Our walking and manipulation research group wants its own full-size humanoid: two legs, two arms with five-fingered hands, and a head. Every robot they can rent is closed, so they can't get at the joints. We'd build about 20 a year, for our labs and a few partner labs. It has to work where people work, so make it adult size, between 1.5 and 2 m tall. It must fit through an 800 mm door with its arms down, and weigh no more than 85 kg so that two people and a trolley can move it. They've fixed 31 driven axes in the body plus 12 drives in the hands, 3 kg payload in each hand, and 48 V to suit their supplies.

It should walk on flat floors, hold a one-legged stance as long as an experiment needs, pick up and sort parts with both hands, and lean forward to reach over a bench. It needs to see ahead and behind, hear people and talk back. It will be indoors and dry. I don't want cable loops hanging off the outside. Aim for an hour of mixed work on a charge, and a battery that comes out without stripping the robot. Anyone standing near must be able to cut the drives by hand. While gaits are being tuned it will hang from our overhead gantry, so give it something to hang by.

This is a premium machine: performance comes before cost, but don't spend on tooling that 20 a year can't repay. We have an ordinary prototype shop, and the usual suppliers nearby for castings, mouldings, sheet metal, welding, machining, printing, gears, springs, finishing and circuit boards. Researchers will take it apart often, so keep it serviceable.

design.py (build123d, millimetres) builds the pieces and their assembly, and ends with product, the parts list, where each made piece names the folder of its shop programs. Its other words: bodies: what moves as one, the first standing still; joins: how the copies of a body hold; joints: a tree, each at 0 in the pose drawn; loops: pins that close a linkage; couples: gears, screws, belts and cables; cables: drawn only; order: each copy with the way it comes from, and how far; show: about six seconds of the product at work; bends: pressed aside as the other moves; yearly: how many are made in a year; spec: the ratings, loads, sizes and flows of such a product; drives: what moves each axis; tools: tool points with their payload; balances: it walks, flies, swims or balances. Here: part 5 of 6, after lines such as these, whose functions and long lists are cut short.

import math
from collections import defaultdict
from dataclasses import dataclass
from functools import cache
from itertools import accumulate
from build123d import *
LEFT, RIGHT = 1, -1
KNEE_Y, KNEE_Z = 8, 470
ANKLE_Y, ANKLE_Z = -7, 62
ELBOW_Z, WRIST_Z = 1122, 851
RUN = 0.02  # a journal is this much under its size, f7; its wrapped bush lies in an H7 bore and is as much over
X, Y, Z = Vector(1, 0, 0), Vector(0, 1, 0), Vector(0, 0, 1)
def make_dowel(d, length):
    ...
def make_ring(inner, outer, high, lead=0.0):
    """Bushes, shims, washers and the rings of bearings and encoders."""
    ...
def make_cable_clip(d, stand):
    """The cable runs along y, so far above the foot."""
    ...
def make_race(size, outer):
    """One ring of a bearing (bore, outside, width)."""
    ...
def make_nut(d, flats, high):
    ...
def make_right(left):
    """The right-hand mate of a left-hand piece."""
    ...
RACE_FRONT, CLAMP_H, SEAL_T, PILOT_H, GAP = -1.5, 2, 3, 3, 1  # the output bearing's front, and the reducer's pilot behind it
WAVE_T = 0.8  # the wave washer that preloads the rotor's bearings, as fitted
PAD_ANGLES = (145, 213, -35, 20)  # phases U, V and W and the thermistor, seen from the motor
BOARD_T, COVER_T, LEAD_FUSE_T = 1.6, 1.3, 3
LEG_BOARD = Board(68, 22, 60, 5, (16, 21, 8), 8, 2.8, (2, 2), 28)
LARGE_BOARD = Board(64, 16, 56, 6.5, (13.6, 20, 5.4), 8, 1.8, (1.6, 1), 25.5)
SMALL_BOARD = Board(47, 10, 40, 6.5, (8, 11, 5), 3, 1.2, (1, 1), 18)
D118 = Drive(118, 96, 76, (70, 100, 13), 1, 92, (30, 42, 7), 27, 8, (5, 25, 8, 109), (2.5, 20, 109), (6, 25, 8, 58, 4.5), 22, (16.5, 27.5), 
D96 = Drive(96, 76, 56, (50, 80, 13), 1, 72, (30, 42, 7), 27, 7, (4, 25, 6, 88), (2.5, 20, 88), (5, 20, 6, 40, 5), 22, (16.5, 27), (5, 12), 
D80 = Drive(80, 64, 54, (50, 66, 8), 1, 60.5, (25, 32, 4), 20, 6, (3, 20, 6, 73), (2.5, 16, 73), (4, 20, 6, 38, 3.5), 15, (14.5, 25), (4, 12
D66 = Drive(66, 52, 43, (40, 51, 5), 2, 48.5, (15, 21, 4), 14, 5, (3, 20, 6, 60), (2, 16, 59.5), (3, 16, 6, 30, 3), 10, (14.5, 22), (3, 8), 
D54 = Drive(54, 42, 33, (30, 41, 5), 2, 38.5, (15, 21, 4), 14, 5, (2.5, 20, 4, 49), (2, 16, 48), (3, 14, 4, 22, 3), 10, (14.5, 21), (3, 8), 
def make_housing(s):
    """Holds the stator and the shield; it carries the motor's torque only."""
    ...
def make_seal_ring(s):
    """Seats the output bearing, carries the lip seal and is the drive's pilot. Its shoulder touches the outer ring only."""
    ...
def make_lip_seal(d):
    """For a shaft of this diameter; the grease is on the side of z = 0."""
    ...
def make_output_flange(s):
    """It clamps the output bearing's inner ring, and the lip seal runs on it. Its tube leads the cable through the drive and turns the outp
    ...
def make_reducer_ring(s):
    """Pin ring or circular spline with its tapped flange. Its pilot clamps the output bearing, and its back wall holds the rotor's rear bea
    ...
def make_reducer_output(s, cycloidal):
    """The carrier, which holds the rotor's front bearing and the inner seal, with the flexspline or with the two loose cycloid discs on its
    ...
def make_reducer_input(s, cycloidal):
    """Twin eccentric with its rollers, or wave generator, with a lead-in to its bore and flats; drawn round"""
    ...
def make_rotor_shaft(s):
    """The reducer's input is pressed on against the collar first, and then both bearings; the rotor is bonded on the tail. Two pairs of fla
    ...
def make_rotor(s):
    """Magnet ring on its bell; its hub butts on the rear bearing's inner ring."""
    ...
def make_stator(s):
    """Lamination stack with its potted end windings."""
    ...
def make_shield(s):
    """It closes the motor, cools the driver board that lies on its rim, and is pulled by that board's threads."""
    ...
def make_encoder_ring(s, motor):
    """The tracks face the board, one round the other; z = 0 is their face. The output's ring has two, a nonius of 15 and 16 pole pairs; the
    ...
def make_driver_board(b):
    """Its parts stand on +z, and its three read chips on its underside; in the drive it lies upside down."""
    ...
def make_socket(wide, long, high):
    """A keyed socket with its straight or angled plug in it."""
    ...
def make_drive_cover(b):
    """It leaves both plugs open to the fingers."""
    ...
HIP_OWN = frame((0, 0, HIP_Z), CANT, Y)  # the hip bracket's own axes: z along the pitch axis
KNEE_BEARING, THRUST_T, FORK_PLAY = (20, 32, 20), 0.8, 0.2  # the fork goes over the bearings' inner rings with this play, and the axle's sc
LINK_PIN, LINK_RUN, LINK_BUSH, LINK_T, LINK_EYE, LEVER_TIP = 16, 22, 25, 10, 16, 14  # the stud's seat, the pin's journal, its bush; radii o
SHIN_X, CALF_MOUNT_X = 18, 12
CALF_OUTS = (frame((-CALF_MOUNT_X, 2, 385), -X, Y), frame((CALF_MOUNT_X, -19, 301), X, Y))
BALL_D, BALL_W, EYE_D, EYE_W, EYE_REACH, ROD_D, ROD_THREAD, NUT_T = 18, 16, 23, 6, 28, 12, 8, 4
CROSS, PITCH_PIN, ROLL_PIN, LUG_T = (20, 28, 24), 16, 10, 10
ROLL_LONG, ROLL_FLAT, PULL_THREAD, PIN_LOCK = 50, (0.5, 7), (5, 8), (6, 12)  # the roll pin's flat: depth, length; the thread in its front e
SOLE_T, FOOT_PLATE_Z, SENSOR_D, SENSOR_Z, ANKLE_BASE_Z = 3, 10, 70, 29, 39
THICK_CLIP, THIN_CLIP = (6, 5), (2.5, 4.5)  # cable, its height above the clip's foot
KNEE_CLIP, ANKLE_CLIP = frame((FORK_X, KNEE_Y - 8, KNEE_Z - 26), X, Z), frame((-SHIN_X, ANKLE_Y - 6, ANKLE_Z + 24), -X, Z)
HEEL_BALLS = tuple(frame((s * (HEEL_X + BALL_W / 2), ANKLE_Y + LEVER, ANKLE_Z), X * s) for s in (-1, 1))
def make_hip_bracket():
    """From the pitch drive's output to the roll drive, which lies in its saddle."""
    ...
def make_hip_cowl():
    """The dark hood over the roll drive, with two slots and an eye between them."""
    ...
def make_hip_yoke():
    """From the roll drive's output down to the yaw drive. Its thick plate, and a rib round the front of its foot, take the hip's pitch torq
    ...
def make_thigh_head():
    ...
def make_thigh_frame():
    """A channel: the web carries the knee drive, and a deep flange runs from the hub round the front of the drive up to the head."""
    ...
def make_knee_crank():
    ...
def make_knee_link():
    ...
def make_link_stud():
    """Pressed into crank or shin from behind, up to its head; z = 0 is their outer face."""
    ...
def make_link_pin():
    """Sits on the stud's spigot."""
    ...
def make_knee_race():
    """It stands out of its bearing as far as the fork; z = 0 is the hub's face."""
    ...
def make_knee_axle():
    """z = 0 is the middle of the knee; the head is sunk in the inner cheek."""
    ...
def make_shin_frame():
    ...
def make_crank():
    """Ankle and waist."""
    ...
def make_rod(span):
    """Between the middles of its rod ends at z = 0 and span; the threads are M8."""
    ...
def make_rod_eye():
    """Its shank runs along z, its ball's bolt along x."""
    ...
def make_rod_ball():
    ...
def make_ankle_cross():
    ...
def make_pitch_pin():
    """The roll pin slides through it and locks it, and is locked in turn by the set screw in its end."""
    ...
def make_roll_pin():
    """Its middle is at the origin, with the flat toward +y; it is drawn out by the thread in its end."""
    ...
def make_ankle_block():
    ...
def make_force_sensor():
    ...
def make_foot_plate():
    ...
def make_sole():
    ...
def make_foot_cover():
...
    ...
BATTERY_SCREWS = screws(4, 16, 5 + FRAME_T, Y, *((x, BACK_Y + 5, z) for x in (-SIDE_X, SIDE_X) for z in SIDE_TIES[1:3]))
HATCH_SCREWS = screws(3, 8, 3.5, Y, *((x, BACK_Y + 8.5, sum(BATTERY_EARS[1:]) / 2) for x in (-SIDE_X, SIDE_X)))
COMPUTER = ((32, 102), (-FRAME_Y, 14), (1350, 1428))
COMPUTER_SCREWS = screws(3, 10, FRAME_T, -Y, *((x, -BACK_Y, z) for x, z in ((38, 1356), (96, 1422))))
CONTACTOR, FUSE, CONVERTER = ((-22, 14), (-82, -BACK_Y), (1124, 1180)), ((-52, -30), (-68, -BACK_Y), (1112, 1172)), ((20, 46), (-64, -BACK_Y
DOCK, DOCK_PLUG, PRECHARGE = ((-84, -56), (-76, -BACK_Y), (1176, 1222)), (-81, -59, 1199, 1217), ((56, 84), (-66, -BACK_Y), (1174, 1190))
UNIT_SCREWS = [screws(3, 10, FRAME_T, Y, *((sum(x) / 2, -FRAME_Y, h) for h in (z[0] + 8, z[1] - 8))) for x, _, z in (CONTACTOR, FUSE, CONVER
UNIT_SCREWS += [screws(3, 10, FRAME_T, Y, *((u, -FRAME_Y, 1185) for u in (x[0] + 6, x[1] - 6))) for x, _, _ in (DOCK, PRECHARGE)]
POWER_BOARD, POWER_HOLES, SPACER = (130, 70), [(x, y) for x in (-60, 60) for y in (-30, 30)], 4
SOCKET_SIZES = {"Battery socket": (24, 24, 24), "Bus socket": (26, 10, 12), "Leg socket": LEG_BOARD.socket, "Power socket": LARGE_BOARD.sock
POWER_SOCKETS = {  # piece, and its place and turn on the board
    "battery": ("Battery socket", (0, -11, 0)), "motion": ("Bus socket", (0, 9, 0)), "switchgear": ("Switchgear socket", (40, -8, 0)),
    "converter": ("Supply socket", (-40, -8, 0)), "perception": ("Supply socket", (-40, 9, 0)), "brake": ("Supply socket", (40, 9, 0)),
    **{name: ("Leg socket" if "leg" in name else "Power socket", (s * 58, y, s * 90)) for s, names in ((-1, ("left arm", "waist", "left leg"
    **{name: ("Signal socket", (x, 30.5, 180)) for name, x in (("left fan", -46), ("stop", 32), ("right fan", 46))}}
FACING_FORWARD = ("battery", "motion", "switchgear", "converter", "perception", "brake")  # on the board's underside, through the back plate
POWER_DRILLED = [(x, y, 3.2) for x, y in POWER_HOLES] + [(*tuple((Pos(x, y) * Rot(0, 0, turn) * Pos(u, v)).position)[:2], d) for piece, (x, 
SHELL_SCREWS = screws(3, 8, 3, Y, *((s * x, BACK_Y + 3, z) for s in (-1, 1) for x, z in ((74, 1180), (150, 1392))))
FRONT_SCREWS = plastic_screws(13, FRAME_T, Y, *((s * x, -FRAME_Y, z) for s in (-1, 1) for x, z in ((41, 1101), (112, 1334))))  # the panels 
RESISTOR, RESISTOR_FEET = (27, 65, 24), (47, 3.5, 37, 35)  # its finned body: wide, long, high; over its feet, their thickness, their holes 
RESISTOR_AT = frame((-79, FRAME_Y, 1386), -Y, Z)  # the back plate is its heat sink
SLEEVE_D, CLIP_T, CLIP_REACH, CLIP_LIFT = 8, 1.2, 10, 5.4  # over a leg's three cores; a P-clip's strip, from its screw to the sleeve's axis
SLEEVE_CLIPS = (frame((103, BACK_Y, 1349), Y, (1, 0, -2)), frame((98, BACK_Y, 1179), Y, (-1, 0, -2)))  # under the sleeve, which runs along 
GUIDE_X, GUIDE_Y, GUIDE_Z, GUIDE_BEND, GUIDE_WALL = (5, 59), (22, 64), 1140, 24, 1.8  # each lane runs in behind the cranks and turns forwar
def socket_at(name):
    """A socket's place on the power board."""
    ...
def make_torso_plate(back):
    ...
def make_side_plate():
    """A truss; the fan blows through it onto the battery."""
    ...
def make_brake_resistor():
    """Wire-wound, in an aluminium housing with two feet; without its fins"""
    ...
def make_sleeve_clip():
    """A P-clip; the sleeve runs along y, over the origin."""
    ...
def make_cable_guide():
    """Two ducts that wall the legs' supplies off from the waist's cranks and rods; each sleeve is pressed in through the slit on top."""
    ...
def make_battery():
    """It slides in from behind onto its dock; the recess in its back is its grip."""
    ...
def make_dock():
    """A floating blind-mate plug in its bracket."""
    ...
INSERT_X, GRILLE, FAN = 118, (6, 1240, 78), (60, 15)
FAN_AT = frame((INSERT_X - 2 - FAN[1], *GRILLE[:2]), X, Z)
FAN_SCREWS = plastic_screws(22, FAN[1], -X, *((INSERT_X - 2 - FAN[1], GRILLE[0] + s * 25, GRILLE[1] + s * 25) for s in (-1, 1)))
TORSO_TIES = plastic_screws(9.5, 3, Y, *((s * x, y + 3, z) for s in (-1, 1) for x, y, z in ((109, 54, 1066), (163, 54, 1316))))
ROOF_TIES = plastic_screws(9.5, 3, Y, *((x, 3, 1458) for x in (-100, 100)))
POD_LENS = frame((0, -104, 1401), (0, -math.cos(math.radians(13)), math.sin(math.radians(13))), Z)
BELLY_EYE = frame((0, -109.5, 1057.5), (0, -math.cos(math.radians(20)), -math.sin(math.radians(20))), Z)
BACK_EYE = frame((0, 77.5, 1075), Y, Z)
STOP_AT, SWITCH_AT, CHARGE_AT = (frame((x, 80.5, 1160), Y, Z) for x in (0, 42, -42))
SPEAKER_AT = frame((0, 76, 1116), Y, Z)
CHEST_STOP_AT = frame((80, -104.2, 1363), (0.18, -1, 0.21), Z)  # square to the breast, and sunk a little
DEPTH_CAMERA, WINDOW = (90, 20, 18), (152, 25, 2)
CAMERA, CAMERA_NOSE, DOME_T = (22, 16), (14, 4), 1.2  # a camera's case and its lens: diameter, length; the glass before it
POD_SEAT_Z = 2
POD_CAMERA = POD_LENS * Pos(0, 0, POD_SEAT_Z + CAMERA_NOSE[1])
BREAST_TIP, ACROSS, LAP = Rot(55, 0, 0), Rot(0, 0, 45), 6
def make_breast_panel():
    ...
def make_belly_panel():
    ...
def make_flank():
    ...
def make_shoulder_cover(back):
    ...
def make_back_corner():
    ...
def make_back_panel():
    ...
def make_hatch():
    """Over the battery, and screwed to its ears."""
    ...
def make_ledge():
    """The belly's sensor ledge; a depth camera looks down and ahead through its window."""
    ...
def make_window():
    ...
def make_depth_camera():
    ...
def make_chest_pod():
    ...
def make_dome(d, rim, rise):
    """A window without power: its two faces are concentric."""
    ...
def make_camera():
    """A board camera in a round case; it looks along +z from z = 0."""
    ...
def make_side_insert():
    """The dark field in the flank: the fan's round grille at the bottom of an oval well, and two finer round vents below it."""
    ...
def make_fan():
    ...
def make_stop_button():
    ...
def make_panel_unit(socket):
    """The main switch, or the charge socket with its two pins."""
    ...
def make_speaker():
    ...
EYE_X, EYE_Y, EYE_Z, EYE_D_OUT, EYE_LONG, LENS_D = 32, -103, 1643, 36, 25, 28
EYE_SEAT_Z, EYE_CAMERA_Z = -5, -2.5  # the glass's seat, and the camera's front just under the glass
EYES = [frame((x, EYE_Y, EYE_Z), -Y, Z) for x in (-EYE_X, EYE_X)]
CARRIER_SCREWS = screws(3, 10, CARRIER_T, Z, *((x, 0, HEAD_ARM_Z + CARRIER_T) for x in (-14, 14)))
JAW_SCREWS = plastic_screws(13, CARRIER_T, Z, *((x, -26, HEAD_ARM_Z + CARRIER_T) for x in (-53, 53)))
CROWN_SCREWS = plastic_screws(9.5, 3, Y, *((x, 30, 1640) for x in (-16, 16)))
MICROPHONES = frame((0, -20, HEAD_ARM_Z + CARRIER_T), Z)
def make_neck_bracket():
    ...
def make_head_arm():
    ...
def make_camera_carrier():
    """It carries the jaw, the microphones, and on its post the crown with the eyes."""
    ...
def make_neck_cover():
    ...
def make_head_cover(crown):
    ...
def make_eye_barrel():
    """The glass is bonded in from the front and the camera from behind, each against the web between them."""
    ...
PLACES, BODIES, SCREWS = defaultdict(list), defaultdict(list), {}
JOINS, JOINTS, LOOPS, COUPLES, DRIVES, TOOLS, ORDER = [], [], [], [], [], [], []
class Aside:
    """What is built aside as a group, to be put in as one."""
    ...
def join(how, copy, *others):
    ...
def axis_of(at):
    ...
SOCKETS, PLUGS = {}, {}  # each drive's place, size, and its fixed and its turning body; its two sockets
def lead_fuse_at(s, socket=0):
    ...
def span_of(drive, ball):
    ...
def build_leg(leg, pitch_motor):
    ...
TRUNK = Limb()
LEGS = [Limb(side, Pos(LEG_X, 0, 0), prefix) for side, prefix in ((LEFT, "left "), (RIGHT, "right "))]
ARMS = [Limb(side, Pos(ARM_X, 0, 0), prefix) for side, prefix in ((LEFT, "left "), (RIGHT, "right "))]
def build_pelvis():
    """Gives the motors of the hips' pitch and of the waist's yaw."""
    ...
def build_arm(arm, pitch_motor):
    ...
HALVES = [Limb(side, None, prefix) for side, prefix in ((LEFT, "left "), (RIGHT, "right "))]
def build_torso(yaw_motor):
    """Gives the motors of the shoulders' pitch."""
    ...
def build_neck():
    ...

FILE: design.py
def build_torso_covers():
    with Aside("torso front") as front:
        belly = TRUNK.add("Belly panel", "torso", at=ACROSS.inverse())
        sides = []
        for half in HALVES:
            flank = half.add("Flank", "/torso", Y * 90, handed=True)
            yoke = half.add("Shoulder front", "/torso", Z * 30, handed=True)
            with Aside(half.name("side insert")) as group:
                insert = half.add("Side insert", "/torso", handed=True)
                half.add("Fan", "/torso", X * -20, at=FAN_AT)
                half.screw(FAN_SCREWS, "/torso")
            half.put(group, X * 90)
            join("glue", flank, belly, yoke, insert)
            sides += [flank, yoke]
        breast = TRUNK.add("Breast panel", "torso", Y * -90, at=BREAST_TIP.inverse())
        pod, out = TRUNK.add("Chest pod", "torso", Y * -40), axis_of(POD_LENS)
        join("glue", breast, *sides)
        TRUNK.add("Stop button", "torso", axis_of(CHEST_STOP_AT) * 30, at=CHEST_STOP_AT)
        TRUNK.add("Button nut", "torso", axis_of(CHEST_STOP_AT) * -30, at=CHEST_STOP_AT * Pos(0, 0, -7))
        join("glue", pod, breast, TRUNK.add("Camera", "torso", out * 30, at=POD_CAMERA), TRUNK.add("Chest lens", "torso", out * 15, at=POD_LENS * Pos(0, 0, POD_SEAT_Z)),
             TRUNK.add("Range sensor", "torso", out * 20, at=POD_LENS * Pos(0, 30.5, -1)))
        ledge = TRUNK.add("Ledge", "torso", Y * -50)
        join("glue", belly, breast, ledge)
        join("glue", ledge, TRUNK.add("Depth camera", "torso", axis_of(BELLY_EYE) * 30, at=BELLY_EYE), TRUNK.add("Belly window", "torso", axis_of(BELLY_EYE) * 10, at=BELLY_EYE))
    TRUNK.put(front, Y * -190)
    TRUNK.screw(FRONT_SCREWS, "torso", 110)
    with Aside("torso back") as back:
        panel, yokes = TRUNK.add("Back panel", "torso", at=ACROSS.inverse()), []
        join("glue", panel, TRUNK.add("Depth camera", "torso", Y * 30, at=BACK_EYE), TRUNK.add("Speaker", "torso", Y * -20, at=SPEAKER_AT))
        for unit, at in (("Stop button", STOP_AT), ("Main switch", SWITCH_AT), ("Charge socket", CHARGE_AT)):
            TRUNK.add(unit, "torso", Y * 30, at=at)
            TRUNK.add("Button nut", "torso", Y * -30, at=at * Pos(0, 0, -7))
        for half in HALVES:
            corner = half.add("Back corner", "/torso", Y * -40, handed=True)
            yoke = half.add("Shoulder back", "/torso", Z * 30, handed=True)
            join("glue", corner, panel, yoke)
            yokes.append(yoke)
        join("glue", *yokes)
    TRUNK.put(back, Y * 110)
    for these in (SHELL_SCREWS, TORSO_TIES, ROOF_TIES):
        TRUNK.screw(these, "torso", 60)
    TRUNK.add("Battery", "torso", Y * 160)
    TRUNK.screw(BATTERY_SCREWS, "torso", 30)
    TRUNK.add("Battery hatch", "torso", Y * 45)
    TRUNK.screw(HATCH_SCREWS, "torso", 30)
    for arm in ARMS:
        arm.add("Shoulder collar", "/torso", X * 30, at=SHOULDER_OWN, handed=True)
        arm.screw(COLLAR_SCREWS, "/torso", 15)
    TRUNK.add("Pelvis shield", "pelvis", Y * -110, at=TIP.inverse())
    for half in HALVES:
        half.add("Pelvis back", "/pelvis", Y * 110, handed=True)
    TRUNK.screw(PELVIS_BACK_SCREWS, "pelvis", 10)
    TRUNK.screw(PELVIS_TIES, "pelvis", 70)


def build_head():
    TRUNK.add("Jaw", "head", Z * 100)
    with Aside("camera carrier") as group:
        carrier = TRUNK.add("Camera carrier", "head")
        join("glue", carrier, TRUNK.add("Microphone array", "head", Z * 60, at=MICROPHONES))
    TRUNK.put(group, Z * 50)
    TRUNK.screw(CARRIER_SCREWS, "head")
    TRUNK.screw(JAW_SCREWS, "head")
    with Aside("crown") as group:
        crown = TRUNK.add("Crown", "head")
        for name, eye in zip(("right eye", "left eye"), EYES):
            with Aside(name) as unit:
                barrel = TRUNK.add("Eye barrel", "head", at=eye)
                join("glue", barrel, crown, TRUNK.add("Camera", "head", Y * 30, at=eye * Pos(0, 0, EYE_CAMERA_Z)), TRUNK.add("Eye lens", "head", Y * -12, at=eye * Pos(0, 0, EYE_SEAT_Z)))
            TRUNK.put(unit, Y * -35)
    TRUNK.put(group, Z * 60)
    TRUNK.screw(CROWN_SCREWS, "head", 45)


# ---------------------------------------------------------------- cables
# A stop on a cable's way is (body, point, direction). Plain points between stops belong to the body of the stop before.
# The chains have no sheath: plus, minus and the bus pair are loose fine-strand PTFE cores, laced only near the plugs, so that they
# wind round each other in the hollow shafts and share a joint's turn over their whole length from plug to plug.
# Down the torso each leg's cores lie in a braided sleeve, in two clips and the guide; they twist only below the guide.
CABLES, CORE_FINISH = [], ("black rubber", "red rubber", "blue rubber")
LEG_CORE, SHANK_CORE, ARM_CORE, FOREARM_CORE, NECK_CORE = 3.2, 2.6, 2, 1.7, 1.4  # 5, 3.3, 2, 1.3 and 0.6 mm2
MAIN_LEAD, THIN_LEAD, HAND_LEAD = 6, 2.5, 1.6  # 10 mm2; four cores of 0.25 mm2; four of 0.08 mm2


def lay(limb, d, *way, cores=1):
    """A sheathed cable, or loose cores of this diameter side by side."""
    stops, body = [], None
    for stop in way:
        body = stop[0] if isinstance(stop[0], str) else body
        stops.append(list(stop) if isinstance(stop[0], str) else [body, limb.point(stop), None])
    for before, stop, after in zip(stops, stops[1:], stops[2:]):
        if stop[2] is None:
            a, b = stop[1] - before[1], after[1] - stop[1]
            stop[2] = a * (b.length / a.length) + b * (a.length / b.length)
    ways, apart = [direction.normalized() for _, _, direction in stops], d / 2 / math.sin(math.pi / cores) if cores > 1 else 0
    for k in range(cores):
        across, through = Plane((0, 0, 0), z_dir=ways[0]).x_dir.rotate(Axis((0, 0, 0), ways[0]), 360 * k / cores), []
        for (body, point, _), last, direction in zip(stops, ways[:1] + ways, ways):
            across -= (last + direction) * (across.dot(direction) / (1.0001 + last.dot(direction)))
            through.append([body, point + across * apart, direction])
        CABLES.append({"d": d, "finish": CORE_FINISH[k], "through": through})


def chain(limb, d, *way):
    lay(limb, d, *way, cores=3)


def on(body, at, point, direction):
    """A stop in the axes of a place."""
    return body, (at * Pos(*point)).position, (at * Pos(Vector(direction))).position - at.position


def held(limb, body, point, direction):
    return limb.name(body), limb.point(point), limb.way(direction)


def into(*stops):
    """The same stops for a cable that runs the other way."""
    return [(body, point, -direction) for body, point, direction in stops[::-1]]


def rim_plug(limb, joint, upright=False):
    """Out of a drive's outer socket: over the rim, or straight away from its back."""
    at, s, fixed, _ = SOCKETS[limb.name(joint)]
    (_, long, high), y, board = s.board.socket, s.board.sockets[0], s.back_z - BOARD_T
    return on(fixed, at, (0, y, board - high), -Z) if upright else on(fixed, at, (0, y - long / 2, board - high / 2), -Y)


def inner_plug(limb, joint, way=-1):
    """Out of a drive's inner socket: toward the shaft, or where the socket is turned round, over the rim."""
    at, s, fixed, _ = SOCKETS[limb.name(joint)]
    return on(fixed, at, (0, s.board.sockets[1] + way * s.board.socket[1] / 2, s.back_z - BOARD_T - max(s.board.socket[2] / 2, 3)), Y * way)


def shaft(limb, joint, x, y, z=None):
    """Through a drive's hollow shaft toward its output."""
    at, s, fixed, turning = SOCKETS[limb.name(joint)]
    return [on(fixed, at, (x, y, z or s.back_z), Z), on(turning, at, (x, y, s.face - s.bore / 2), Z)]


def through(limb, joint, y=0):
    """Out of a drive's inner socket, and on through its shaft, so far beside the axis."""
    at, s, fixed, _ = SOCKETS[limb.name(joint)]
    start, bend = inner_plug(limb, joint), s.board.hole / 2 + 2.5 - y
    own = (at.inverse() * Pos(start[1])).position
    return [start, *[on(fixed, at, (0, y + bend, own.Z), -Y)] * (own.Y > y + bend + 1), *shaft(limb, joint, 0, y, own.Z + bend)]


def outlet(name, across=0, upright=False):
    """Out of a socket of the power board."""
    _, long, high = SOCKET_SIZES[POWER_SOCKETS[name][0]]
    return on("torso", socket_at(name), *(((across, 0, high), Z) if upright or name in FACING_FORWARD else ((across, -long / 2, high / 2), -Y)))


def port(side, column, row):
    """Out of a computer's inner face: the perception computer is on the left."""
    return "torso", Vector(side * COMPUTER[0][0], COMPUTER[1][0] + 8 + 11 * column, COMPUTER[2][0] + 8 + 12 * row), X * -side


def clipped(limb, body, at, clip):
    """Downward through a cable clip."""
    return held(limb, body, (at * Pos(0, 0, clip[1])).position, -Z)


def terminal(unit, face, *off):
    """Out of a face of a unit on the front plate, so far off that face's middle."""
    return "torso", Vector(*(sum(span) / 2 + way * (span[1] - span[0]) / 2 for span, way in zip(unit, face))) + Vector(*off), face


def wire_motor(at, s, fixed):
    """The phase leads and the thermistor's pair, from the stator through the shield's holes and slots to the board."""
    top, (lead, count) = s.shield_z + GAP, s.board.leads
    for angle, d, beside in zip(PAD_ANGLES, (lead, lead, lead, 0.6), (count, count, count, 2)):
        slot, low = at * Rot(0, 0, angle), s.back_z + d / 2
        bend = min(top - low, s.winding_r - s.board.pad_r)
        for y in (d * (k - (beside - 1) / 2) for k in range(beside)):
            lay(TRUNK, d, on(fixed, slot, (s.winding_r, y, top), -Z), *[on(fixed, slot, (s.winding_r, y, low + bend), -Z)] * (top - low - bend > 1),
                *[on(fixed, slot, (s.winding_r - bend, y, low), -X)] * (s.winding_r - bend - s.board.pad_r > 1), on(fixed, slot, (s.board.pad_r, y, low), -X))


def wire_supply():
    """No lead crosses the battery's way out."""
    lay(TRUNK, MAIN_LEAD, terminal(DOCK, X, 0, 0, -7), *into(terminal(FUSE, Z, 5, -4, 0)))
    lay(TRUNK, MAIN_LEAD, terminal(FUSE, X, 0, 0, -8), *into(terminal(CONTACTOR, -X, 0, 7, -18)))
    lay(TRUNK, MAIN_LEAD, terminal(CONTACTOR, Z, 10, -4, 0), (7, -71, 1278), (8, -63, 1347), (7, -37, 1373), *into(outlet("battery", 6)))
    lay(TRUNK, MAIN_LEAD, outlet("battery", -6), (-4, -39, 1370), (-14, -64, 1345), (-42, -71, 1288), *into(terminal(DOCK, Z, 8, -6, 0)))
    lay(TRUNK, 2, terminal(PRECHARGE, -Y, -8, 0, 0), (46, -80, 1188), *into(terminal(CONTACTOR, X, 0, -10, 14)), cores=2)
    lay(TRUNK, THIN_LEAD, terminal(CONTACTOR, X, 0, -10, 22), *into(terminal(PRECHARGE, -X, 0, 0, 3)))
    lay(TRUNK, THIN_LEAD, terminal(CONTACTOR, -X, 0, -12, 22), *into(terminal(DOCK, X, 0, -10, -17)))
    lay(TRUNK, 2, terminal(FUSE, -Z, 4, -4, 0), (-28, -60, 1100), (15, -54, 1099), *into(terminal(CONVERTER, -Z, -6, 0, 0)), cores=2)
    lay(TRUNK, 2.4, terminal(CONVERTER, Z, 0, -4, 0), (21, -66, 1253), (15, -64, 1333), (14, -43, 1370), (22, 1, 1383), *into(outlet("converter")), cores=2)
    lay(TRUNK, 4, outlet("switchgear"), (-22, 0, 1382), (-16, -41, 1372), (-17, -60, 1341), (-16, -69, 1266), *into(terminal(CONTACTOR, Z, -8, -10, 0)))
    lay(TRUNK, THIN_LEAD, terminal(CONTACTOR, Z, 0, -10, 0), (-2, -82, 1215), (14, -88, 1265), (50, -96, 1300), on("torso", CHEST_STOP_AT, (0, -8, -14), Y))
    lay(TRUNK, THIN_LEAD, outlet("stop", upright=True), (-35, 67.5, 1413.5), (-58.5, 64.5, 1390), (-100.5, 65, 1345.5), (-110, 63, 1310.5), (-109.5, 63.5, 1241), (-108, 67, 1203),
        (-101, 66, 1180), (-84, 64, 1169), (-62, 56, 1170), (-24, 51, 1171), (-5, 48.5, 1162), on("torso", STOP_AT, (0, 0, -22), Z))
    lay(TRUNK, THIN_LEAD, on("torso", SWITCH_AT, (0, 8, -14), Y), (36, 62, 1179), (14, 45, 1174), (-3, 22, 1180), (-55, 20, 1188), (-92, 12, 1186), (-104, -13, 1189), (-98, -59, 1192),
        *into(terminal(DOCK, -X, 0, -7, -6)))
    lay(TRUNK, 3.5, on("torso", CHARGE_AT, (8, 0, -16), X), (-87, 46, 1169), (-107, 0, 1186), (-103, -55, 1184), *into(terminal(DOCK, -X, 0, -7, -16)))
    lay(TRUNK, 6.5, outlet("motion"), *into(port(RIGHT, 3, 3)))
    lay(TRUNK, 2.4, outlet("brake"), on("torso", RESISTOR_AT, (RESISTOR[0] / 2, 9, RESISTOR[2] / 2 + 2), -X), cores=2)
    lay(TRUNK, 1.7, outlet("perception"), (24, 15, 1395), (28, -1, 1394), *into(port(LEFT, 3, 3)), cores=2)
    for half, name in zip(HALVES, ("left fan", "right fan")):
        lay(half, 1, outlet(name, upright=True), (52, 67, 1410), (90, 64, 1396), (112, 58, 1364), (121, 52, 1332), (120, 46, 1313), (116, 36, 1295), on("torso", half.place(FAN_AT), (0, FAN[0] / 2, FAN[1] / 2), -Y), cores=2)


def wire_senses():
    lay(TRUNK, 3, port(LEFT, 3, 0), *into(port(RIGHT, 3, 0)))
    lay(TRUNK, THIN_LEAD, port(LEFT, 0, 3), (12, -49, 1394), on("torso", POD_CAMERA, (0, 0, -CAMERA[1]), Z))
    lay(TRUNK, 1.5, port(LEFT, 0, 4), (12, -48, 1408), on("torso", POD_LENS, (0, 30.5, -9), Z))
    lay(TRUNK, 3, port(LEFT, 0, 2), (15, -44, 1375), (15, -61, 1356), (24, -67, 1310), (24, -80, 1234), (24, -82, 1153), (25, -81, 1080),
        on("torso", BELLY_EYE, (25, 0, -DEPTH_CAMERA[2]), Z))
    lay(TRUNK, 3, port(LEFT, 4, 0), (21, 14, 1354), (20, 21, 1349), (34, 33, 1341), (85, 22, 1345), (101, 26, 1333), (104, 34, 1290), (104, 42, 1233), (101, 44, 1185), (83, 44, 1149),
        (76, 50, 1115), (61, 64, 1084), on("torso", BACK_EYE, (-DEPTH_CAMERA[0] / 2, 0, -13), X))
    lay(TRUNK, THIN_LEAD, port(LEFT, 4, 1), (22.5, 12, 1365), (22, 16.5, 1357.5), (46, 21.5, 1347), (88, 17.5, 1346), (101, 19, 1329), (100, 28, 1306), (103.5, 47, 1283),
        (104.5, 49, 1242), (106, 46, 1200), (105, 45, 1170), (89, 50, 1138), (68, 57, 1112), (40, 63, 1099), (12, 64.5, 1095), (3.5, 65, 1098), on("torso", SPEAKER_AT, (0, -10, -11), Y))
    lay(TRUNK, 3, port(LEFT, 2, 2), (14, -9, 1391), *shaft(TRUNK, "neck yaw", 0, -2), (-26, 5, 1514), (-34, 0, 1551), *shaft(TRUNK, "neck pitch", 0, 0), (40, 0, 1569), (41, -1, 1598),
        (35, -14, 1608), on("head", MICROPHONES, (22, 0, 2.5), -X))
    for half in HALVES:
        lay(half, 2, held(half, "/head", (MICROPHONES * Pos(15, -12, 2.5)).position, -Y), (21, -50, 1624), held(half, "/head", (EYE_X, EYE_Y + EYE_LONG + 4, EYE_Z), -Y),
            held(half, "/head", (EYE_X, EYE_Y - EYE_CAMERA_Z + CAMERA[1], EYE_Z), -Y))


def wire_waist_and_neck():
    left, right = HALVES
    chain(TRUNK, ARM_CORE, outlet("waist"), (85, 61, 1379), (99, 65, 1364), (118, 59, 1325), (116.5, 50, 1311), (111, 46, 1293), (111, 47, 1229), (111, 47, 1203), (111, 33, 1196),
          (111, -11, 1181), (108, -50, 1150), (108, -44, 1143), *into(rim_plug(left, "waist crank")))
    chain(TRUNK, ARM_CORE, *through(left, "waist crank"), *into(*through(right, "waist crank")))
    chain(TRUNK, ARM_CORE, rim_plug(right, "waist crank"), (-103, -49.5, 1146.5), (-91.5, -46, 1159.5), (-71.5, -30, 1182), (-46.5, -23.5, 1189), (-21.5, -18, 1168.5),
          (-14, -8, 1137.5), (-13.5, 12.5, 1104), (-4, 9.5, 1099), held(TRUNK, "torso", (0, 4, FLOOR_Z), -Z), *into(*through(TRUNK, "waist yaw", 4)))
    lay(TRUNK, THIN_LEAD, rim_plug(TRUNK, "waist yaw"), (-12, -55, 955), (-41, -44, 973), (-48, -58, 984), (-39, -72, 973), (-24, -69, 945),
        held(TRUNK, "pelvis", (0, sum(IMU[1]) / 2, IMU[2][1]), -Z))
    chain(TRUNK, NECK_CORE, outlet("neck"), (-79, 53, 1396), (-87, 54, 1429), (-83, 47, 1441), (-74, 37, 1440), (-48, 32, 1423), (-8, 35, 1408), *into(rim_plug(TRUNK, "neck yaw")))
    chain(TRUNK, NECK_CORE, *through(TRUNK, "neck yaw", 1.5), *into(rim_plug(TRUNK, "neck pitch")))

def wire_leg(half, leg):
    (near, far), (front, back) = GUIDE_X, GUIDE_Y
    upper, lower = (held(half, *on("/torso", at, (0, 0, CLIP_LIFT), Y)) for at in SLEEVE_CLIPS)
    lane = [held(half, "/torso", (x, y, GUIDE_Z), way) for x, y, way in ((far, back, -X), (near + GUIDE_BEND, back, -X), (near, back - GUIDE_BEND, -Y), (near, front, -Y))]
    sleeved = [outlet(half.name("leg")), upper, (112, 56, 1290), (112, 56, 1225), lower, *lane]
    lay(half, SLEEVE_D, *sleeved)
    chain(half, LEG_CORE, *sleeved, held(half, "/torso", (near, -3, GUIDE_Z - front - 3), -Z),
          held(half, "/torso", (4.5, -3, FLOOR_Z), -Z), *into(*shaft(TRUNK, "waist yaw", 4.5 * half.side, -3)),
          (5, -12, 912), (9, -54, 906), (18, -57, 916), *into(rim_plug(leg, "hip pitch")))
    chain(leg, LEG_CORE, *through(leg, "hip pitch"), *(held(leg, *on("hip", HIP_OWN, (0, y, z), way)) for y, z, way in ((12, -51.8, Y), (22, -52.8, Y), (33, -42, Z))),
          *into(rim_plug(leg, "hip roll", True)))
    chain(leg, LEG_CORE, *through(leg, "hip roll"), (0, -66, 848), (0, -64, 818), *into(rim_plug(leg, "hip yaw")))
    chain(leg, LEG_CORE, *through(leg, "hip yaw"), (44, 2, 678), *into(inner_plug(leg, "knee crank", 1)))
    chain(leg, SHANK_CORE, rim_plug(leg, "knee crank"), held(leg, "thigh", (40, KNEE_Y - 2, KNEE_Z + 26), -Z), (42, KNEE_Y + 1, KNEE_Z), clipped(leg, "shin", KNEE_CLIP, THICK_CLIP),
          *into(inner_plug(leg, "upper crank", 1)))
    chain(leg, SHANK_CORE, rim_plug(leg, "upper crank"), (42, 0, 338), (29, -31, 335), (18, -61, 341), (-3, -67, 344), (-27, -50, 356), (-39, -28, 352),
          *into(inner_plug(leg, "lower crank", 1)))
    lay(leg, THIN_LEAD, rim_plug(leg, "lower crank"), (-36, -31, 243), (-30, -38, 221), (-17, -50, 206), (-12, -49, 177), (-17, -49, 133), (-22, -19, 118),
        clipped(leg, "shin", ANKLE_CLIP, THIN_CLIP), (-26, ANKLE_Y + 6, ANKLE_Z - 1),
        held(leg, "foot", (-28, ANKLE_Y - 16, ANKLE_BASE_Z + 5), -Y * 2 - Z), (-17, -50, 34), (-2.5, -50, 20.5), held(leg, "foot", (0, ANKLE_Y - SENSOR_D / 2, 18), Y))


def wire_arm(half, arm):
    fore, (board_x, y0, y1, z0, z1) = arm.within(TURNED), HAND_BOARD
    plug = lambda at, direction: held(fore, "hand", (board_x + BOARD_T + 1.5, (y0 + y1) / 2 + at[0], (z0 + z1) / 2 + at[1]), direction)
    thumb = lambda body, point, direction: held(fore, *on(body, THUMB_AT, point, direction))
    fused = lambda x, y: held(fore, *on("forearm", TURNED.inverse() * FOREARM_ROLL * lead_fuse_at(D54), (x, y, LEAD_FUSE_T), Z))
    chain(half, ARM_CORE, outlet(half.name("arm")), (97.5, 56.5, 1382), (111.5, 46.5, 1375), (113.5, 19, 1343.5), (116, 2.5, 1346), *into(rim_plug(arm, "shoulder pitch")))
    chain(arm, ARM_CORE, *through(arm, "shoulder pitch"), (-56, 18, 1392), *into(rim_plug(arm, "shoulder roll")))
    chain(arm, ARM_CORE, *through(arm, "shoulder roll"), (0, -40, 1383), (0, -44, 1351), (-1, -29, 1348), (0, -3, 1345), *into(*through(arm, "arm yaw")))
    chain(arm, FOREARM_CORE, rim_plug(arm, "arm yaw", True), (-6, 14, 1273), (-18, 0, 1270), (-19, 0, 1238), (-14, 7, 1188), *into(rim_plug(arm, "elbow")))
    chain(arm, FOREARM_CORE, *through(arm, "elbow"), (36.5, 0, 1120), (40, 0, 1111), (39, 0, 1099), (35.5, 0, 1088), (26, 0, 1082), (3, 0, 1081), *into(*through(arm, "forearm roll")))
    lay(fore, THIN_LEAD, fused(0, -1.5), (0, -21, 972), (4, -15, 923), clipped(fore, "forearm", WRIST_CLIP, THIN_CLIP), (-18, -13, WRIST_Z + 21),  # a bow in the cuff, for the wrist's pitch
        held(fore, "hand", DISH_LINER.position, -Z), (-4, -13, 821), plug(HAND_INLET, Y))
    for name, (top, low), s in zip(("inner", "outer"), WRIST_BALLS, (-1, 1)):
        lay(fore, THIN_LEAD, fused(-2 * s, 1), (2.8 * s, -17, FOREARM_BARREL[1] + 2), (14 * s, -14, FOREARM_BARREL[1] - 22),
            held(fore, f"wrist {name} actuator", top + (low - top) * 0.28 - Y * 7.5, Y))
    for name, y, k in zip(("index", "middle", "ring", "little"), FINGERS_Y, (0, 2, 4, 5)):
        lay(fore, HAND_LEAD, plug(HAND_OUTLETS[k], Z), held(fore, f"{name} actuator", (KNUCKLE[0] + FINGER_TOP[0] - 5.5, y, KNUCKLE[1] + 44), X + Z * 2))
    # The thumb's leads lie in loops over the board, and its swing draws them out.
    lay(fore, HAND_LEAD, plug(HAND_OUTLETS[1], Z), (-1, -0.5, 803.5), (-1, 2.5, 806), (-3.5, 4, 817.5), (-11, -13, 821), thumb("thumb", (4.6, -4.6, THUMB_LEAD_Z + 1), Y * 2 - X))
    lay(fore, HAND_LEAD, plug(HAND_OUTLETS[3], Z), (-1.5, 15, 806), (-1.5, 14, 811.5), (-1.5, -0.5, 817), (-14.5, -16, 819), thumb("thumb", (7.4, 0, THUMB_LEAD_Z - 1), Y),
        thumb("thumb actuator", (2.5, 14.2, THUMB_LEAD_Z - 1), Y - X))


BODIES["pelvis"] = []
HIP_MOTORS, WAIST_MOTOR = build_pelvis()
SHOULDER_MOTORS = build_torso(WAIST_MOTOR)
build_neck()
build_torso_covers()
build_head()
for one, motor in zip(LEGS, HIP_MOTORS):
    build_leg(one, motor)
for one, motor in zip(ARMS, SHOULDER_MOTORS):
    build_arm(one, motor)
wire_supply()
wire_senses()
wire_waist_and_neck()
for half, leg, arm in zip(HALVES, LEGS, ARMS):
    wire_leg(half, leg)
    wire_arm(half, arm)
for place, size, body, _ in SOCKETS.values():
    wire_motor(place, size, body)


def pose(seconds, left, right, trunk):
    move = {drive["joint"]: 0 for drive in DRIVES} | trunk
    return {"move": move | {f"{side} {joint}": angle for side, angles in (("left", left), ("right", right)) for joint, angle in angles.items()}, "seconds": seconds}


READY = {"shoulder roll": 12, "elbow": 20, "thumb bend": -25}
STRIDE = READY | {"hip pitch": -55, "hip roll": 10, "hip yaw": 10, "knee": 60, "ankle pitch": -13, "ankle roll": 10, "shoulder pitch": 20}
STANCE = READY | {"shoulder pitch": -25, "elbow": 45}
REACH = READY | {"shoulder pitch": -45, "arm yaw": -12, "elbow": 50, "forearm roll": -20, "wrist pitch": 15, "thumb swing": 20, "thumb bend": -75}
GRASP = REACH | {"shoulder pitch": -35, "elbow": 85, "wrist pitch": -10, "wrist deviation": 12, "thumb swing": 90, "thumb bend": -45, **dict.fromkeys(("index", "middle", "ring", "little"), 70)}
WAVE = READY | {"shoulder pitch": -50, "shoulder roll": 50, "arm yaw": 35, "elbow": 100, "forearm roll": -70, "wrist pitch": 20}
SHOW = [pose(0.4, READY, READY, {}),
        pose(0.8, STRIDE, STANCE, {"waist yaw": 10, "waist roll": -4}),
        pose(1.0, STANCE, STRIDE, {"waist yaw": -10, "waist roll": 4}),
        pose(1.0, REACH, REACH, {"waist pitch": 15, "neck pitch": 10}),
        pose(0.7, GRASP, GRASP, {"neck pitch": 6}),
        pose(0.5, REACH, REACH, {"neck pitch": 6}),
        pose(0.9, READY, WAVE, {"waist yaw": 20, "neck yaw": 25, "neck pitch": -10}),
        pose(0.8, READY, READY, {}),
        pose(0.4, {}, {}, {})]


# ---------------------------------------------------------------- the product
ALLOY, PLATE_ALLOY, STEEL, BRONZE, NYLON = "aluminium 7075-T6", "aluminium 6061-T6", "alloy steel 42CrMo4", "phosphor bronze", "PA12"
GREY, CHARCOAL, BLACK, DYED = "#787b81 paint", "#36373a paint", "#1d1d1f paint", "black plastic"
ANODISED, BLUED = "black anodised", "blackened steel"
STANDARD = {"Cap screw": "ISO4762 M", "Button screw": "ISO7380 M", "Plastic screw": "TAPPING "}


def made(folder, material, finish, **more):
    return {"folder": folder, "material": material, "finish": finish, **more}


def bought(what, finish=None, grams=None, material=None, threads=None):
    return {k: v for k, v in dict(bought=what, finish=finish, grams=grams, material=material, threads=threads).items() if v}


def ring_threads(s):
    return s.mount_screws.listed(s.ring_z - s.joint_z)


def carrier_threads(s):
    return s.out_screws.listed(s.carrier_depth)


def copies(name, piece):
    return [at * piece for at in PLACES[name]]


if __name__ == "__main__":
    assembly = Compound(children=[
        *copies("Housing 118", make_housing(D118)),  # Housing 118
        *copies("Seal ring 118", make_seal_ring(D118)),  # Seal ring 118
        *copies("Output flange 118", make_output_flange(D118)),  # Output flange 118
        *copies("Rotor shaft 118", make_rotor_shaft(D118)),  # Rotor shaft 118
        *copies("Shield 118", make_shield(D118)),  # Shield 118
        *copies("Crossed roller 118 outer ring", make_race(D118.cross, True)),  # Crossed roller 118 outer ring
        *copies("Crossed roller 118 inner ring", make_race(D118.cross, False)),  # Crossed roller 118 inner ring
        *copies("Lip seal 118", make_lip_seal(D118.flange)),  # Lip seal 118
        *copies("Stator 118", make_stator(D118)),  # Stator 118
        *copies("Rotor 118", make_rotor(D118)),  # Rotor 118
        *copies("Housing 96", make_housing(D96)),  # Housing 96
        *copies("Seal ring 96", make_seal_ring(D96)),  # Seal ring 96
        *copies("Output flange 96", make_output_flange(D96)),  # Output flange 96
        *copies("Rotor shaft 96", make_rotor_shaft(D96)),  # Rotor shaft 96
        *copies("Shield 96", make_shield(D96)),  # Shield 96
        *copies("Crossed roller 96 outer ring", make_race(D96.cross, True)),  # Crossed roller 96 outer ring
        *copies("Crossed roller 96 inner ring", make_race(D96.cross, False)),  # Crossed roller 96 inner ring
        *copies("Lip seal 96", make_lip_seal(D96.flange)),  # Lip seal 96
        *copies("Stator 96", make_stator(D96)),  # Stator 96
        *copies("Rotor 96", make_rotor(D96)),  # Rotor 96
        *copies("Housing 80", make_housing(D80)),  # Housing 80
        *copies("Seal ring 80", make_seal_ring(D80)),  # Seal ring 80
        *copies("Output flange 80", make_output_flange(D80)),  # Output flange 80
        *copies("Rotor shaft 80", make_rotor_shaft(D80)),  # Rotor shaft 80
        *copies("Shield 80", make_shield(D80)),  # Shield 80
        *copies("Crossed roller 80 outer ring", make_race(D80.cross, True)),  # Crossed roller 80 outer ring
        *copies("Crossed roller 80 inner ring", make_race(D80.cross, False)),  # Crossed roller 80 inner ring
        *copies("Lip seal 80", make_lip_seal(D80.flange)),  # Lip seal 80
        *copies("Stator 80", make_stator(D80)),  # Stator 80
        *copies("Rotor 80", make_rotor(D80)),  # Rotor 80
        *copies("Housing 66", make_housing(D66)),  # Housing 66
        *copies("Seal ring 66", make_seal_ring(D66)),  # Seal ring 66
        *copies("Output flange 66", make_output_flange(D66)),  # Output flange 66
        *copies("Rotor shaft 66", make_rotor_shaft(D66)),  # Rotor shaft 66
        *copies("Shield 66", make_shield(D66)),  # Shield 66
        *copies("Crossed roller 66 outer ring", make_race(D66.cross, True)),  # Crossed roller 66 outer ring
        *copies("Crossed roller 66 inner ring", make_race(D66.cross, False)),  # Crossed roller 66 inner ring
        *copies("Lip seal 66", make_lip_seal(D66.flange)),  # Lip seal 66
        *copies("Stator 66", make_stator(D66)),  # Stator 66
        *copies("Rotor 66", make_rotor(D66)),  # Rotor 66
        *copies("Housing 54", make_housing(D54)),  # Housing 54
        *copies("Seal ring 54", make_seal_ring(D54)),  # Seal ring 54
        *copies("Output flange 54", make_output_flange(D54)),  # Output flange 54
        *copies("Rotor shaft 54", make_rotor_shaft(D54)),  # Rotor shaft 54
        *copies("Shield 54", make_shield(D54)),  # Shield 54
        *copies("Crossed roller 54 outer ring", make_race(D54.cross, True)),  # Crossed roller 54 outer ring
        *copies("Crossed roller 54 inner ring", make_race(D54.cross, False)),  # Crossed roller 54 inner ring
        *copies("Lip seal 54", make_lip_seal(D54.flange)),  # Lip seal 54
        *copies("Stator 54", make_stator(D54)),  # Stator 54
        *copies("Rotor 54", make_rotor(D54)),  # Rotor 54
        *copies("Cycloidal reducer 118 i59 ring", make_reducer_ring(D118)),  # Cycloidal reducer 118 i59 ring
        *copies("Cycloidal reducer 118 i59 output", make_reducer_output(D118, True)),  # Cycloidal reducer 118 i59 output
        *copies("Cycloidal reducer 118 i59 input", make_reducer_input(D118, True)),  # Cycloidal reducer 118 i59 input
        *copies("Cycloidal reducer 96 i59 ring", make_reducer_ring(D96)),  # Cycloidal reducer 96 i59 ring
        *copies("Cycloidal reducer 96 i59 output", make_reducer_output(D96, True)),  # Cycloidal reducer 96 i59 output
        *copies("Cycloidal reducer 96 i59 input", make_reducer_input(D96, True)),  # Cycloidal reducer 96 i59 input
        *copies("Cycloidal reducer 96 i85 ring", make_reducer_ring(D96)),  # Cycloidal reducer 96 i85 ring
        *copies("Cycloidal reducer 96 i85 output", make_reducer_output(D96, True)),  # Cycloidal reducer 96 i85 output
        *copies("Cycloidal reducer 96 i85 input", make_reducer_input(D96, True)),  # Cycloidal reducer 96 i85 input
        *copies("Cycloidal reducer 80 i36 ring", make_reducer_ring(D80)),  # Cycloidal reducer 80 i36 ring
        *copies("Cycloidal reducer 80 i36 output", make_reducer_output(D80, True)),  # Cycloidal reducer 80 i36 output
        *copies("Cycloidal reducer 80 i36 input", make_reducer_input(D80, True)),  # Cycloidal reducer 80 i36 input
        *copies("Strain wave reducer 80 ring", make_reducer_ring(D80)),  # Strain wave reducer 80 ring
        *copies("Strain wave reducer 80 output", make_reducer_output(D80, False)),  # Strain wave reducer 80 output
        *copies("Strain wave reducer 80 input", make_reducer_input(D80, False)),  # Strain wave reducer 80 input
        *copies("Strain wave reducer 66 ring", make_reducer_ring(D66)),  # Strain wave reducer 66 ring
        *copies("Strain wave reducer 66 output", make_reducer_output(D66, False)),  # Strain wave reducer 66 output
        *copies("Strain wave reducer 66 input", make_reducer_input(D66, False)),  # Strain wave reducer 66 input
        *copies("Strain wave reducer 54 ring", make_reducer_ring(D54)),  # Strain wave reducer 54 ring
        *copies("Strain wave reducer 54 output", make_reducer_output(D54, False)),  # Strain wave reducer 54 output
        *copies("Strain wave reducer 54 input", make_reducer_input(D54, False)),  # Strain wave reducer 54 input
        *copies("Ball bearing 30x42 outer ring", make_race(D118.ball, True)),  # Ball bearing 30x42 outer ring
        *copies("Ball bearing 30x42 inner ring", make_race(D118.ball, False)),  # Ball bearing 30x42 inner ring
        *copies("Wave washer 42", make_ring(D118.ball[1] - 3.5, D118.ball[1] - 0.3, WAVE_T)),  # Wave washer 42
        *copies("Inner seal 27", make_lip_seal(D118.neck)),  # Inner seal 27
        *copies("Motor encoder ring 30", make_encoder_ring(D118, True)),  # Motor encoder ring 30
        *copies("Output encoder ring 24", make_encoder_ring(D118, False)),  # Output encoder ring 24
        *copies("Ball bearing 25x32 outer ring", make_race(D80.ball, True)),  # Ball bearing 25x32 outer ring
        *copies("Ball bearing 25x32 inner ring", make_race(D80.ball, False)),  # Ball bearing 25x32 inner ring
        *copies("Wave washer 32", make_ring(D80.ball[1] - 3.5, D80.ball[1] - 0.3, WAVE_T)),  # Wave washer 32
        *copies("Inner seal 20", make_lip_seal(D80.neck)),  # Inner seal 20
        *copies("Motor encoder ring 25", make_encoder_ring(D80, True)),  # Motor encoder ring 25
        *copies("Output encoder ring 17", make_encoder_ring(D80, False)),  # Output encoder ring 17
        *copies("Ball bearing 15x21 outer ring", make_race(D66.ball, True)),  # Ball bearing 15x21 outer ring
        *copies("Ball bearing 15x21 inner ring", make_race(D66.ball, False)),  # Ball bearing 15x21 inner ring
        *copies("Wave washer 21", make_ring(D66.ball[1] - 3.5, D66.ball[1] - 0.3, WAVE_T)),  # Wave washer 21
        *copies("Inner seal 14", make_lip_seal(D66.neck)),  # Inner seal 14
        *copies("Motor encoder ring 15", make_encoder_ring(D66, True)),  # Motor encoder ring 15
        *copies("Output encoder ring 12", make_encoder_ring(D66, False)),  # Output encoder ring 12
        *copies("Driver board 68", make_driver_board(LEG_BOARD)),  # Driver board 68
        *copies("Drive socket 68", make_socket(*LEG_BOARD.socket)),  # Drive socket 68
        *copies("Drive cover 68", make_drive_cover(LEG_BOARD)),  # Drive cover 68
        *copies("Driver board 64", make_driver_board(LARGE_BOARD)),  # Driver board 64
        *copies("Drive socket 64", make_socket(*LARGE_BOARD.socket)),  # Drive socket 64
        *copies("Drive cover 64", make_drive_cover(LARGE_BOARD)),  # Drive cover 64
        *copies("Driver board 47", make_driver_board(SMALL_BOARD)),  # Driver board 47
        *copies("Drive socket 47", make_socket(*SMALL_BOARD.socket)),  # Drive socket 47
        *copies("Drive cover 47", make_drive_cover(SMALL_BOARD)),  # Drive cover 47
        *copies("Lead fuse 3 A", make_box((-3.5, 3.5), (-4, 4), (0, LEAD_FUSE_T), r=0.8)),  # Lead fuse 3 A
        *copies("Lead fuse 15 A", make_box((-3.5, 3.5), (-4, 4), (0, LEAD_FUSE_T), r=0.8)),  # Lead fuse 15 A
        *copies("Hard pin 4x12", make_dowel(4, 12)),  # Hard pin 4x12
        *copies("Hard pin 4x10", make_dowel(4, 10)),  # Hard pin 4x10
        *copies("Hard pin 5x12", make_dowel(5, 12)),  # Hard pin 5x12
        *copies("Hard pin 6x20", make_dowel(6, 20)),  # Hard pin 6x20
        *copies("Hard pin 3x8", make_dowel(3, 8)),  # Hard pin 3x8
        *copies("Dowel 4x10", make_dowel(*D118.dowel)),  # Dowel 4x10
        *copies("Dowel 3x8", make_dowel(*D80.dowel)),  # Dowel 3x8
        *copies("Hip plate", make_hip_plate()),  # Hip plate
        *copies("Pelvis plate", make_pelvis_plate()),  # Pelvis plate
        *copies("Waist deck", make_waist_deck()),  # Waist deck
        *copies("Hip bracket", make_hip_bracket()),  # Hip bracket
        *copies("Hip yoke", make_hip_yoke()),  # Hip yoke
        *copies("Thigh head left", make_thigh_head()),  # Thigh head left
        *copies("Thigh head right", make_right(make_thigh_head())),  # Thigh head right
        *copies("Thigh frame left", make_thigh_frame()),  # Thigh frame left
        *copies("Thigh frame right", make_right(make_thigh_frame())),  # Thigh frame right
        *copies("Shin frame left", make_shin_frame()),  # Shin frame left
        *copies("Shin frame right", make_right(make_shin_frame())),  # Shin frame right
        *copies("Knee crank", make_knee_crank()),  # Knee crank
        *copies("Knee link", make_knee_link()),  # Knee link
        *copies("Crank", make_crank()),  # Crank
        *copies("Link pin", make_link_pin()),  # Link pin
        *copies("Link stud", make_link_stud()),  # Link stud
        *copies("Knee axle", make_knee_axle()),  # Knee axle
        *copies("Pitch pin", make_pitch_pin()),  # Pitch pin
        *copies("Ankle rod upper", make_rod(span_of(CALF_OUTS[0], HEEL_BALLS[0]))),  # Ankle rod upper
        *copies("Ankle rod lower", make_rod(span_of(CALF_OUTS[1], HEEL_BALLS[1]))),  # Ankle rod lower
        *copies("Ankle cross", make_ankle_cross()),  # Ankle cross
        *copies("Ankle block", make_ankle_block()),  # Ankle block
        *copies("Foot plate left", make_foot_plate()),  # Foot plate left
        *copies("Foot plate right", make_right(make_foot_plate())),  # Foot plate right
        *copies("Sole left", make_sole()),  # Sole left
        *copies("Sole right", make_right(make_sole())),  # Sole right
        *copies("Foot cover left", make_foot_cover()),  # Foot cover left
        *copies("Foot cover right", make_right(make_foot_cover())),  # Foot cover right
        *copies("Force sensor", make_force_sensor()),  # Force sensor
        *copies("Knee bearing outer ring", make_race(KNEE_BEARING, True)),  # Knee bearing outer ring
        *copies("Knee bearing inner ring", make_knee_race()),  # Knee bearing inner ring
        *copies("Thrust washer", make_ring(25.2, 40, THRUST_T, 0.3)),  # Thrust washer
        *copies("Knee washer", make_ring(8.4, 24, 2)),  # Knee washer
        *copies("Link bush", make_ring(LINK_RUN + RUN, LINK_BUSH, LINK_T, 0.3)),  # Link bush
        *copies("Pitch bush", make_ring(PITCH_PIN + RUN, PITCH_PIN + 2, SHIN_X - CROSS[0] / 2 - 0.1, 0.3)),  # Pitch bush
        *copies("Roll bush", make_ring(ROLL_PIN + RUN, ROLL_PIN + 2, LUG_T, 0.3)),  # Roll bush
        *copies("Roll pin", make_roll_pin()),  # Roll pin
        *copies("Set screw M6x12", make_set_screw(*PIN_LOCK)),  # Set screw M6x12
        *copies("Lock nut", make_nut(ROD_THREAD, 13, NUT_T)),  # Lock nut
        *copies("Rod end", make_rod_eye()),  # Rod end
        *copies("Rod end ball", make_rod_ball()),  # Rod end ball
        *copies("Cable clip 6", make_cable_clip(*THICK_CLIP)),  # Cable clip 6
        *copies("Cable clip 2.5", make_cable_clip(*THIN_CLIP)),  # Cable clip 2.5
        *copies("Hip cowl left", make_hip_cowl()),  # Hip cowl left
        *copies("Hip cowl right", make_right(make_hip_cowl())),  # Hip cowl right
        *copies("Hip dome", make_hip_dome()),  # Hip dome
        *copies("Hip back", make_hip_back()),  # Hip back
        *copies("Thigh cover left", make_thigh_cover()),  # Thigh cover left
        *copies("Thigh cover right", make_right(make_thigh_cover())),  # Thigh cover right
        *copies("Thigh wrap", make_thigh_wrap()),  # Thigh wrap
        *copies("Thigh inner panel left", make_thigh_panel(-1)),  # Thigh inner panel left
        *copies("Thigh inner panel right", make_right(make_thigh_panel(-1))),  # Thigh inner panel right
        *copies("Thigh outer panel left", make_thigh_panel(1)),  # Thigh outer panel left
        *copies("Thigh outer panel right", make_right(make_thigh_panel(1))),  # Thigh outer panel right
        *copies("Shin cover", make_shin_cover()),  # Shin cover
        *copies("Shin guard", make_shin_guard()),  # Shin guard
        *copies("Calf cover", make_calf_cover()),  # Calf cover
        *copies("Waist link", make_waist_link()),  # Waist link
        *copies("Torso floor", make_torso_floor()),  # Torso floor
        *copies("Neck deck", make_neck_deck()),  # Neck deck
        *copies("Neck bracket", make_neck_bracket()),  # Neck bracket
        *copies("Head arm", make_head_arm()),  # Head arm
        *copies("Shoulder plate", make_shoulder_plate()),  # Shoulder plate
        *copies("Tilt plate left", make_tilt_plate()),  # Tilt plate left
        *copies("Tilt plate right", make_right(make_tilt_plate())),  # Tilt plate right
        *copies("Waist cross", make_waist_cross()),  # Waist cross
        *copies("Front plate", make_torso_plate(False)),  # Front plate
        *copies("Back plate", make_torso_plate(True)),  # Back plate
        *copies("Side plate", make_side_plate()),  # Side plate
        *copies("Waist rod", make_rod(span_of(TILT, WAIST_BALL))),  # Waist rod
        *copies("Waist bush", make_ring(WAIST_PIN + RUN, WAIST_PIN + 2, WAIST_LUG_T, 0.3)),  # Waist bush
        *copies("Dowel 10x20", make_dowel(ROLL_PIN - RUN, 20)),  # Dowel 10x20
        *copies("Dowel 12x30", make_dowel(WAIST_PIN - RUN, 30)),  # Dowel 12x30
        *copies("Knurled pin 2x8", make_dowel(2, 8)),  # Knurled pin 2x8
        *copies("Knurled pin 2x10", make_dowel(2, 10)),  # Knurled pin 2x10
        *copies("Knurled pin 2x16", make_dowel(2, 16)),  # Knurled pin 2x16
        *copies("Knurled pin 3x12", make_dowel(3, 12)),  # Knurled pin 3x12
        *copies("Knurled pin 3x16", make_dowel(3, 16)),  # Knurled pin 3x16
        *copies("Knurled pin 3x39", make_hinge_pin(3, 39)),  # Knurled pin 3x39
        *copies("Knurled pin 2x38", make_hinge_pin(2, 38)),  # Knurled pin 2x38
        *copies("Knurled pin 2x39", make_hinge_pin(2, 39)),  # Knurled pin 2x39
        *copies("Contactor", make_box(*CONTACTOR, *UNIT_SCREWS[0].threads(7))),  # Contactor
        *copies("Fuse holder", make_box(*FUSE, *UNIT_SCREWS[1].threads(7))),  # Fuse holder
        *copies("Converter", make_box(*CONVERTER, *UNIT_SCREWS[2].threads(7))),  # Converter
        *copies("Perception computer", make_box(*COMPUTER, *COMPUTER_SCREWS.threads(7))),  # Perception computer
        *copies("Motion computer", make_right(make_box(*COMPUTER, *COMPUTER_SCREWS.threads(7)))),  # Motion computer
        *copies("Inertial unit", make_box(*IMU, *IMU_SCREWS.threads(6))),  # Inertial unit
        *copies("Battery", make_battery()),  # Battery
        *copies("Battery dock", make_dock()),  # Battery dock
        *copies("Precharge unit", make_box(*PRECHARGE, *UNIT_SCREWS[4].threads(7))),  # Precharge unit
        *copies("Brake resistor", make_brake_resistor()),  # Brake resistor
        *copies("Cable guide", make_cable_guide()),  # Cable guide
        *copies("Sleeve clip", make_sleeve_clip()),  # Sleeve clip
        *copies("Spacer", make_ring(3.2, 6, SPACER)),  # Spacer
        *copies("Power board", make_plain_board(*POWER_BOARD, POWER_DRILLED)),  # Power board
        *copies("Battery socket", make_socket(*SOCKET_SIZES["Battery socket"])),  # Battery socket
        *copies("Bus socket", make_socket(*SOCKET_SIZES["Bus socket"])),  # Bus socket
        *copies("Leg socket", make_socket(*SOCKET_SIZES["Leg socket"])),  # Leg socket
        *copies("Power socket", make_socket(*SOCKET_SIZES["Power socket"])),  # Power socket
        *copies("Switchgear socket", make_socket(*SOCKET_SIZES["Switchgear socket"])),  # Switchgear socket
        *copies("Supply socket", make_socket(*SOCKET_SIZES["Supply socket"])),  # Supply socket
        *copies("Signal socket", make_socket(*SOCKET_SIZES["Signal socket"])),  # Signal socket
        *copies("Pelvis shield", make_pelvis_shield()),  # Pelvis shield
        *copies("Pelvis back left", make_pelvis_back()),  # Pelvis back left
        *copies("Pelvis back right", make_right(make_pelvis_back())),  # Pelvis back right
        *copies("Breast panel", make_breast_panel()),  # Breast panel

        *copies("Belly panel", make_belly_panel()),  # Belly panel
        *copies("Back panel", make_back_panel()),  # Back panel
        *copies("Battery hatch", make_hatch()),  # Battery hatch
        *copies("Flank left", make_flank()),  # Flank left
        *copies("Flank right", make_right(make_flank())),  # Flank right
        *copies("Back corner left", make_back_corner()),  # Back corner left
        *copies("Back corner right", make_right(make_back_corner())),  # Back corner right
        *copies("Shoulder front left", make_shoulder_cover(False)),  # Shoulder front left
        *copies("Shoulder front right", make_right(make_shoulder_cover(False))),  # Shoulder front right
        *copies("Shoulder back left", make_shoulder_cover(True)),  # Shoulder back left
        *copies("Shoulder back right", make_right(make_shoulder_cover(True))),  # Shoulder back right
        *copies("Ledge", make_ledge()),  # Ledge
        *copies("Belly window", make_window()),  # Belly window
        *copies("Chest pod", make_chest_pod()),  # Chest pod
        *copies("Side insert left", make_side_insert()),  # Side insert left
        *copies("Side insert right", make_right(make_side_insert())),  # Side insert right
        *copies("Fan", make_fan()),  # Fan
        *copies("Depth camera", make_depth_camera()),  # Depth camera
        *copies("Camera", make_camera()),  # Camera
        *copies("Range sensor", make_box((-8, 8), (-2.5, 2.5), (-8, 0), r=0.5)),  # Range sensor
        *copies("Chest lens", make_dome(40, 4, 8)),  # Chest lens
        *copies("Eye lens", make_dome(LENS_D, 2, 4)),  # Eye lens
        *copies("Stop button", make_stop_button()),  # Stop button
        *copies("Main switch", make_panel_unit(False)),  # Main switch
        *copies("Charge socket", make_panel_unit(True)),  # Charge socket
        *copies("Button nut", make_nut(16, 19, 3)),  # Button nut
        *copies("Speaker", make_speaker()),  # Speaker
        *copies("Microphone array", make_box((-22, 22), (-12, 12), (0, 5))),  # Microphone array
        *copies("Neck cover", make_neck_cover()),  # Neck cover
        *copies("Camera carrier", make_camera_carrier()),  # Camera carrier
        *copies("Jaw", make_head_cover(False)),  # Jaw
        *copies("Crown", make_head_cover(True)),  # Crown
        *copies("Eye barrel", make_eye_barrel()),  # Eye barrel
        *copies("Shoulder bracket", make_shoulder_bracket()),  # Shoulder bracket
        *copies("Shoulder knuckle", make_shoulder_knuckle()),  # Shoulder knuckle
        *copies("Elbow bracket left", make_elbow_bracket()),  # Elbow bracket left
        *copies("Elbow bracket right", make_right(make_elbow_bracket())),  # Elbow bracket right
        *copies("Elbow knuckle left", make_elbow_knuckle()),  # Elbow knuckle left
        *copies("Elbow knuckle right", make_right(make_elbow_knuckle())),  # Elbow knuckle right
        *copies("Arm barrel", make_barrel(D66, ARM_BARREL, ARM_YAW_Z, ARM_SCREWS, ARM_SLEEVE_SCREW)),  # Arm barrel
        *copies("Forearm barrel", make_barrel(D54, FOREARM_BARREL, FOREARM_ROLL_Z, FOREARM_SCREWS, FOREARM_SLEEVE_SCREW)),  # Forearm barrel
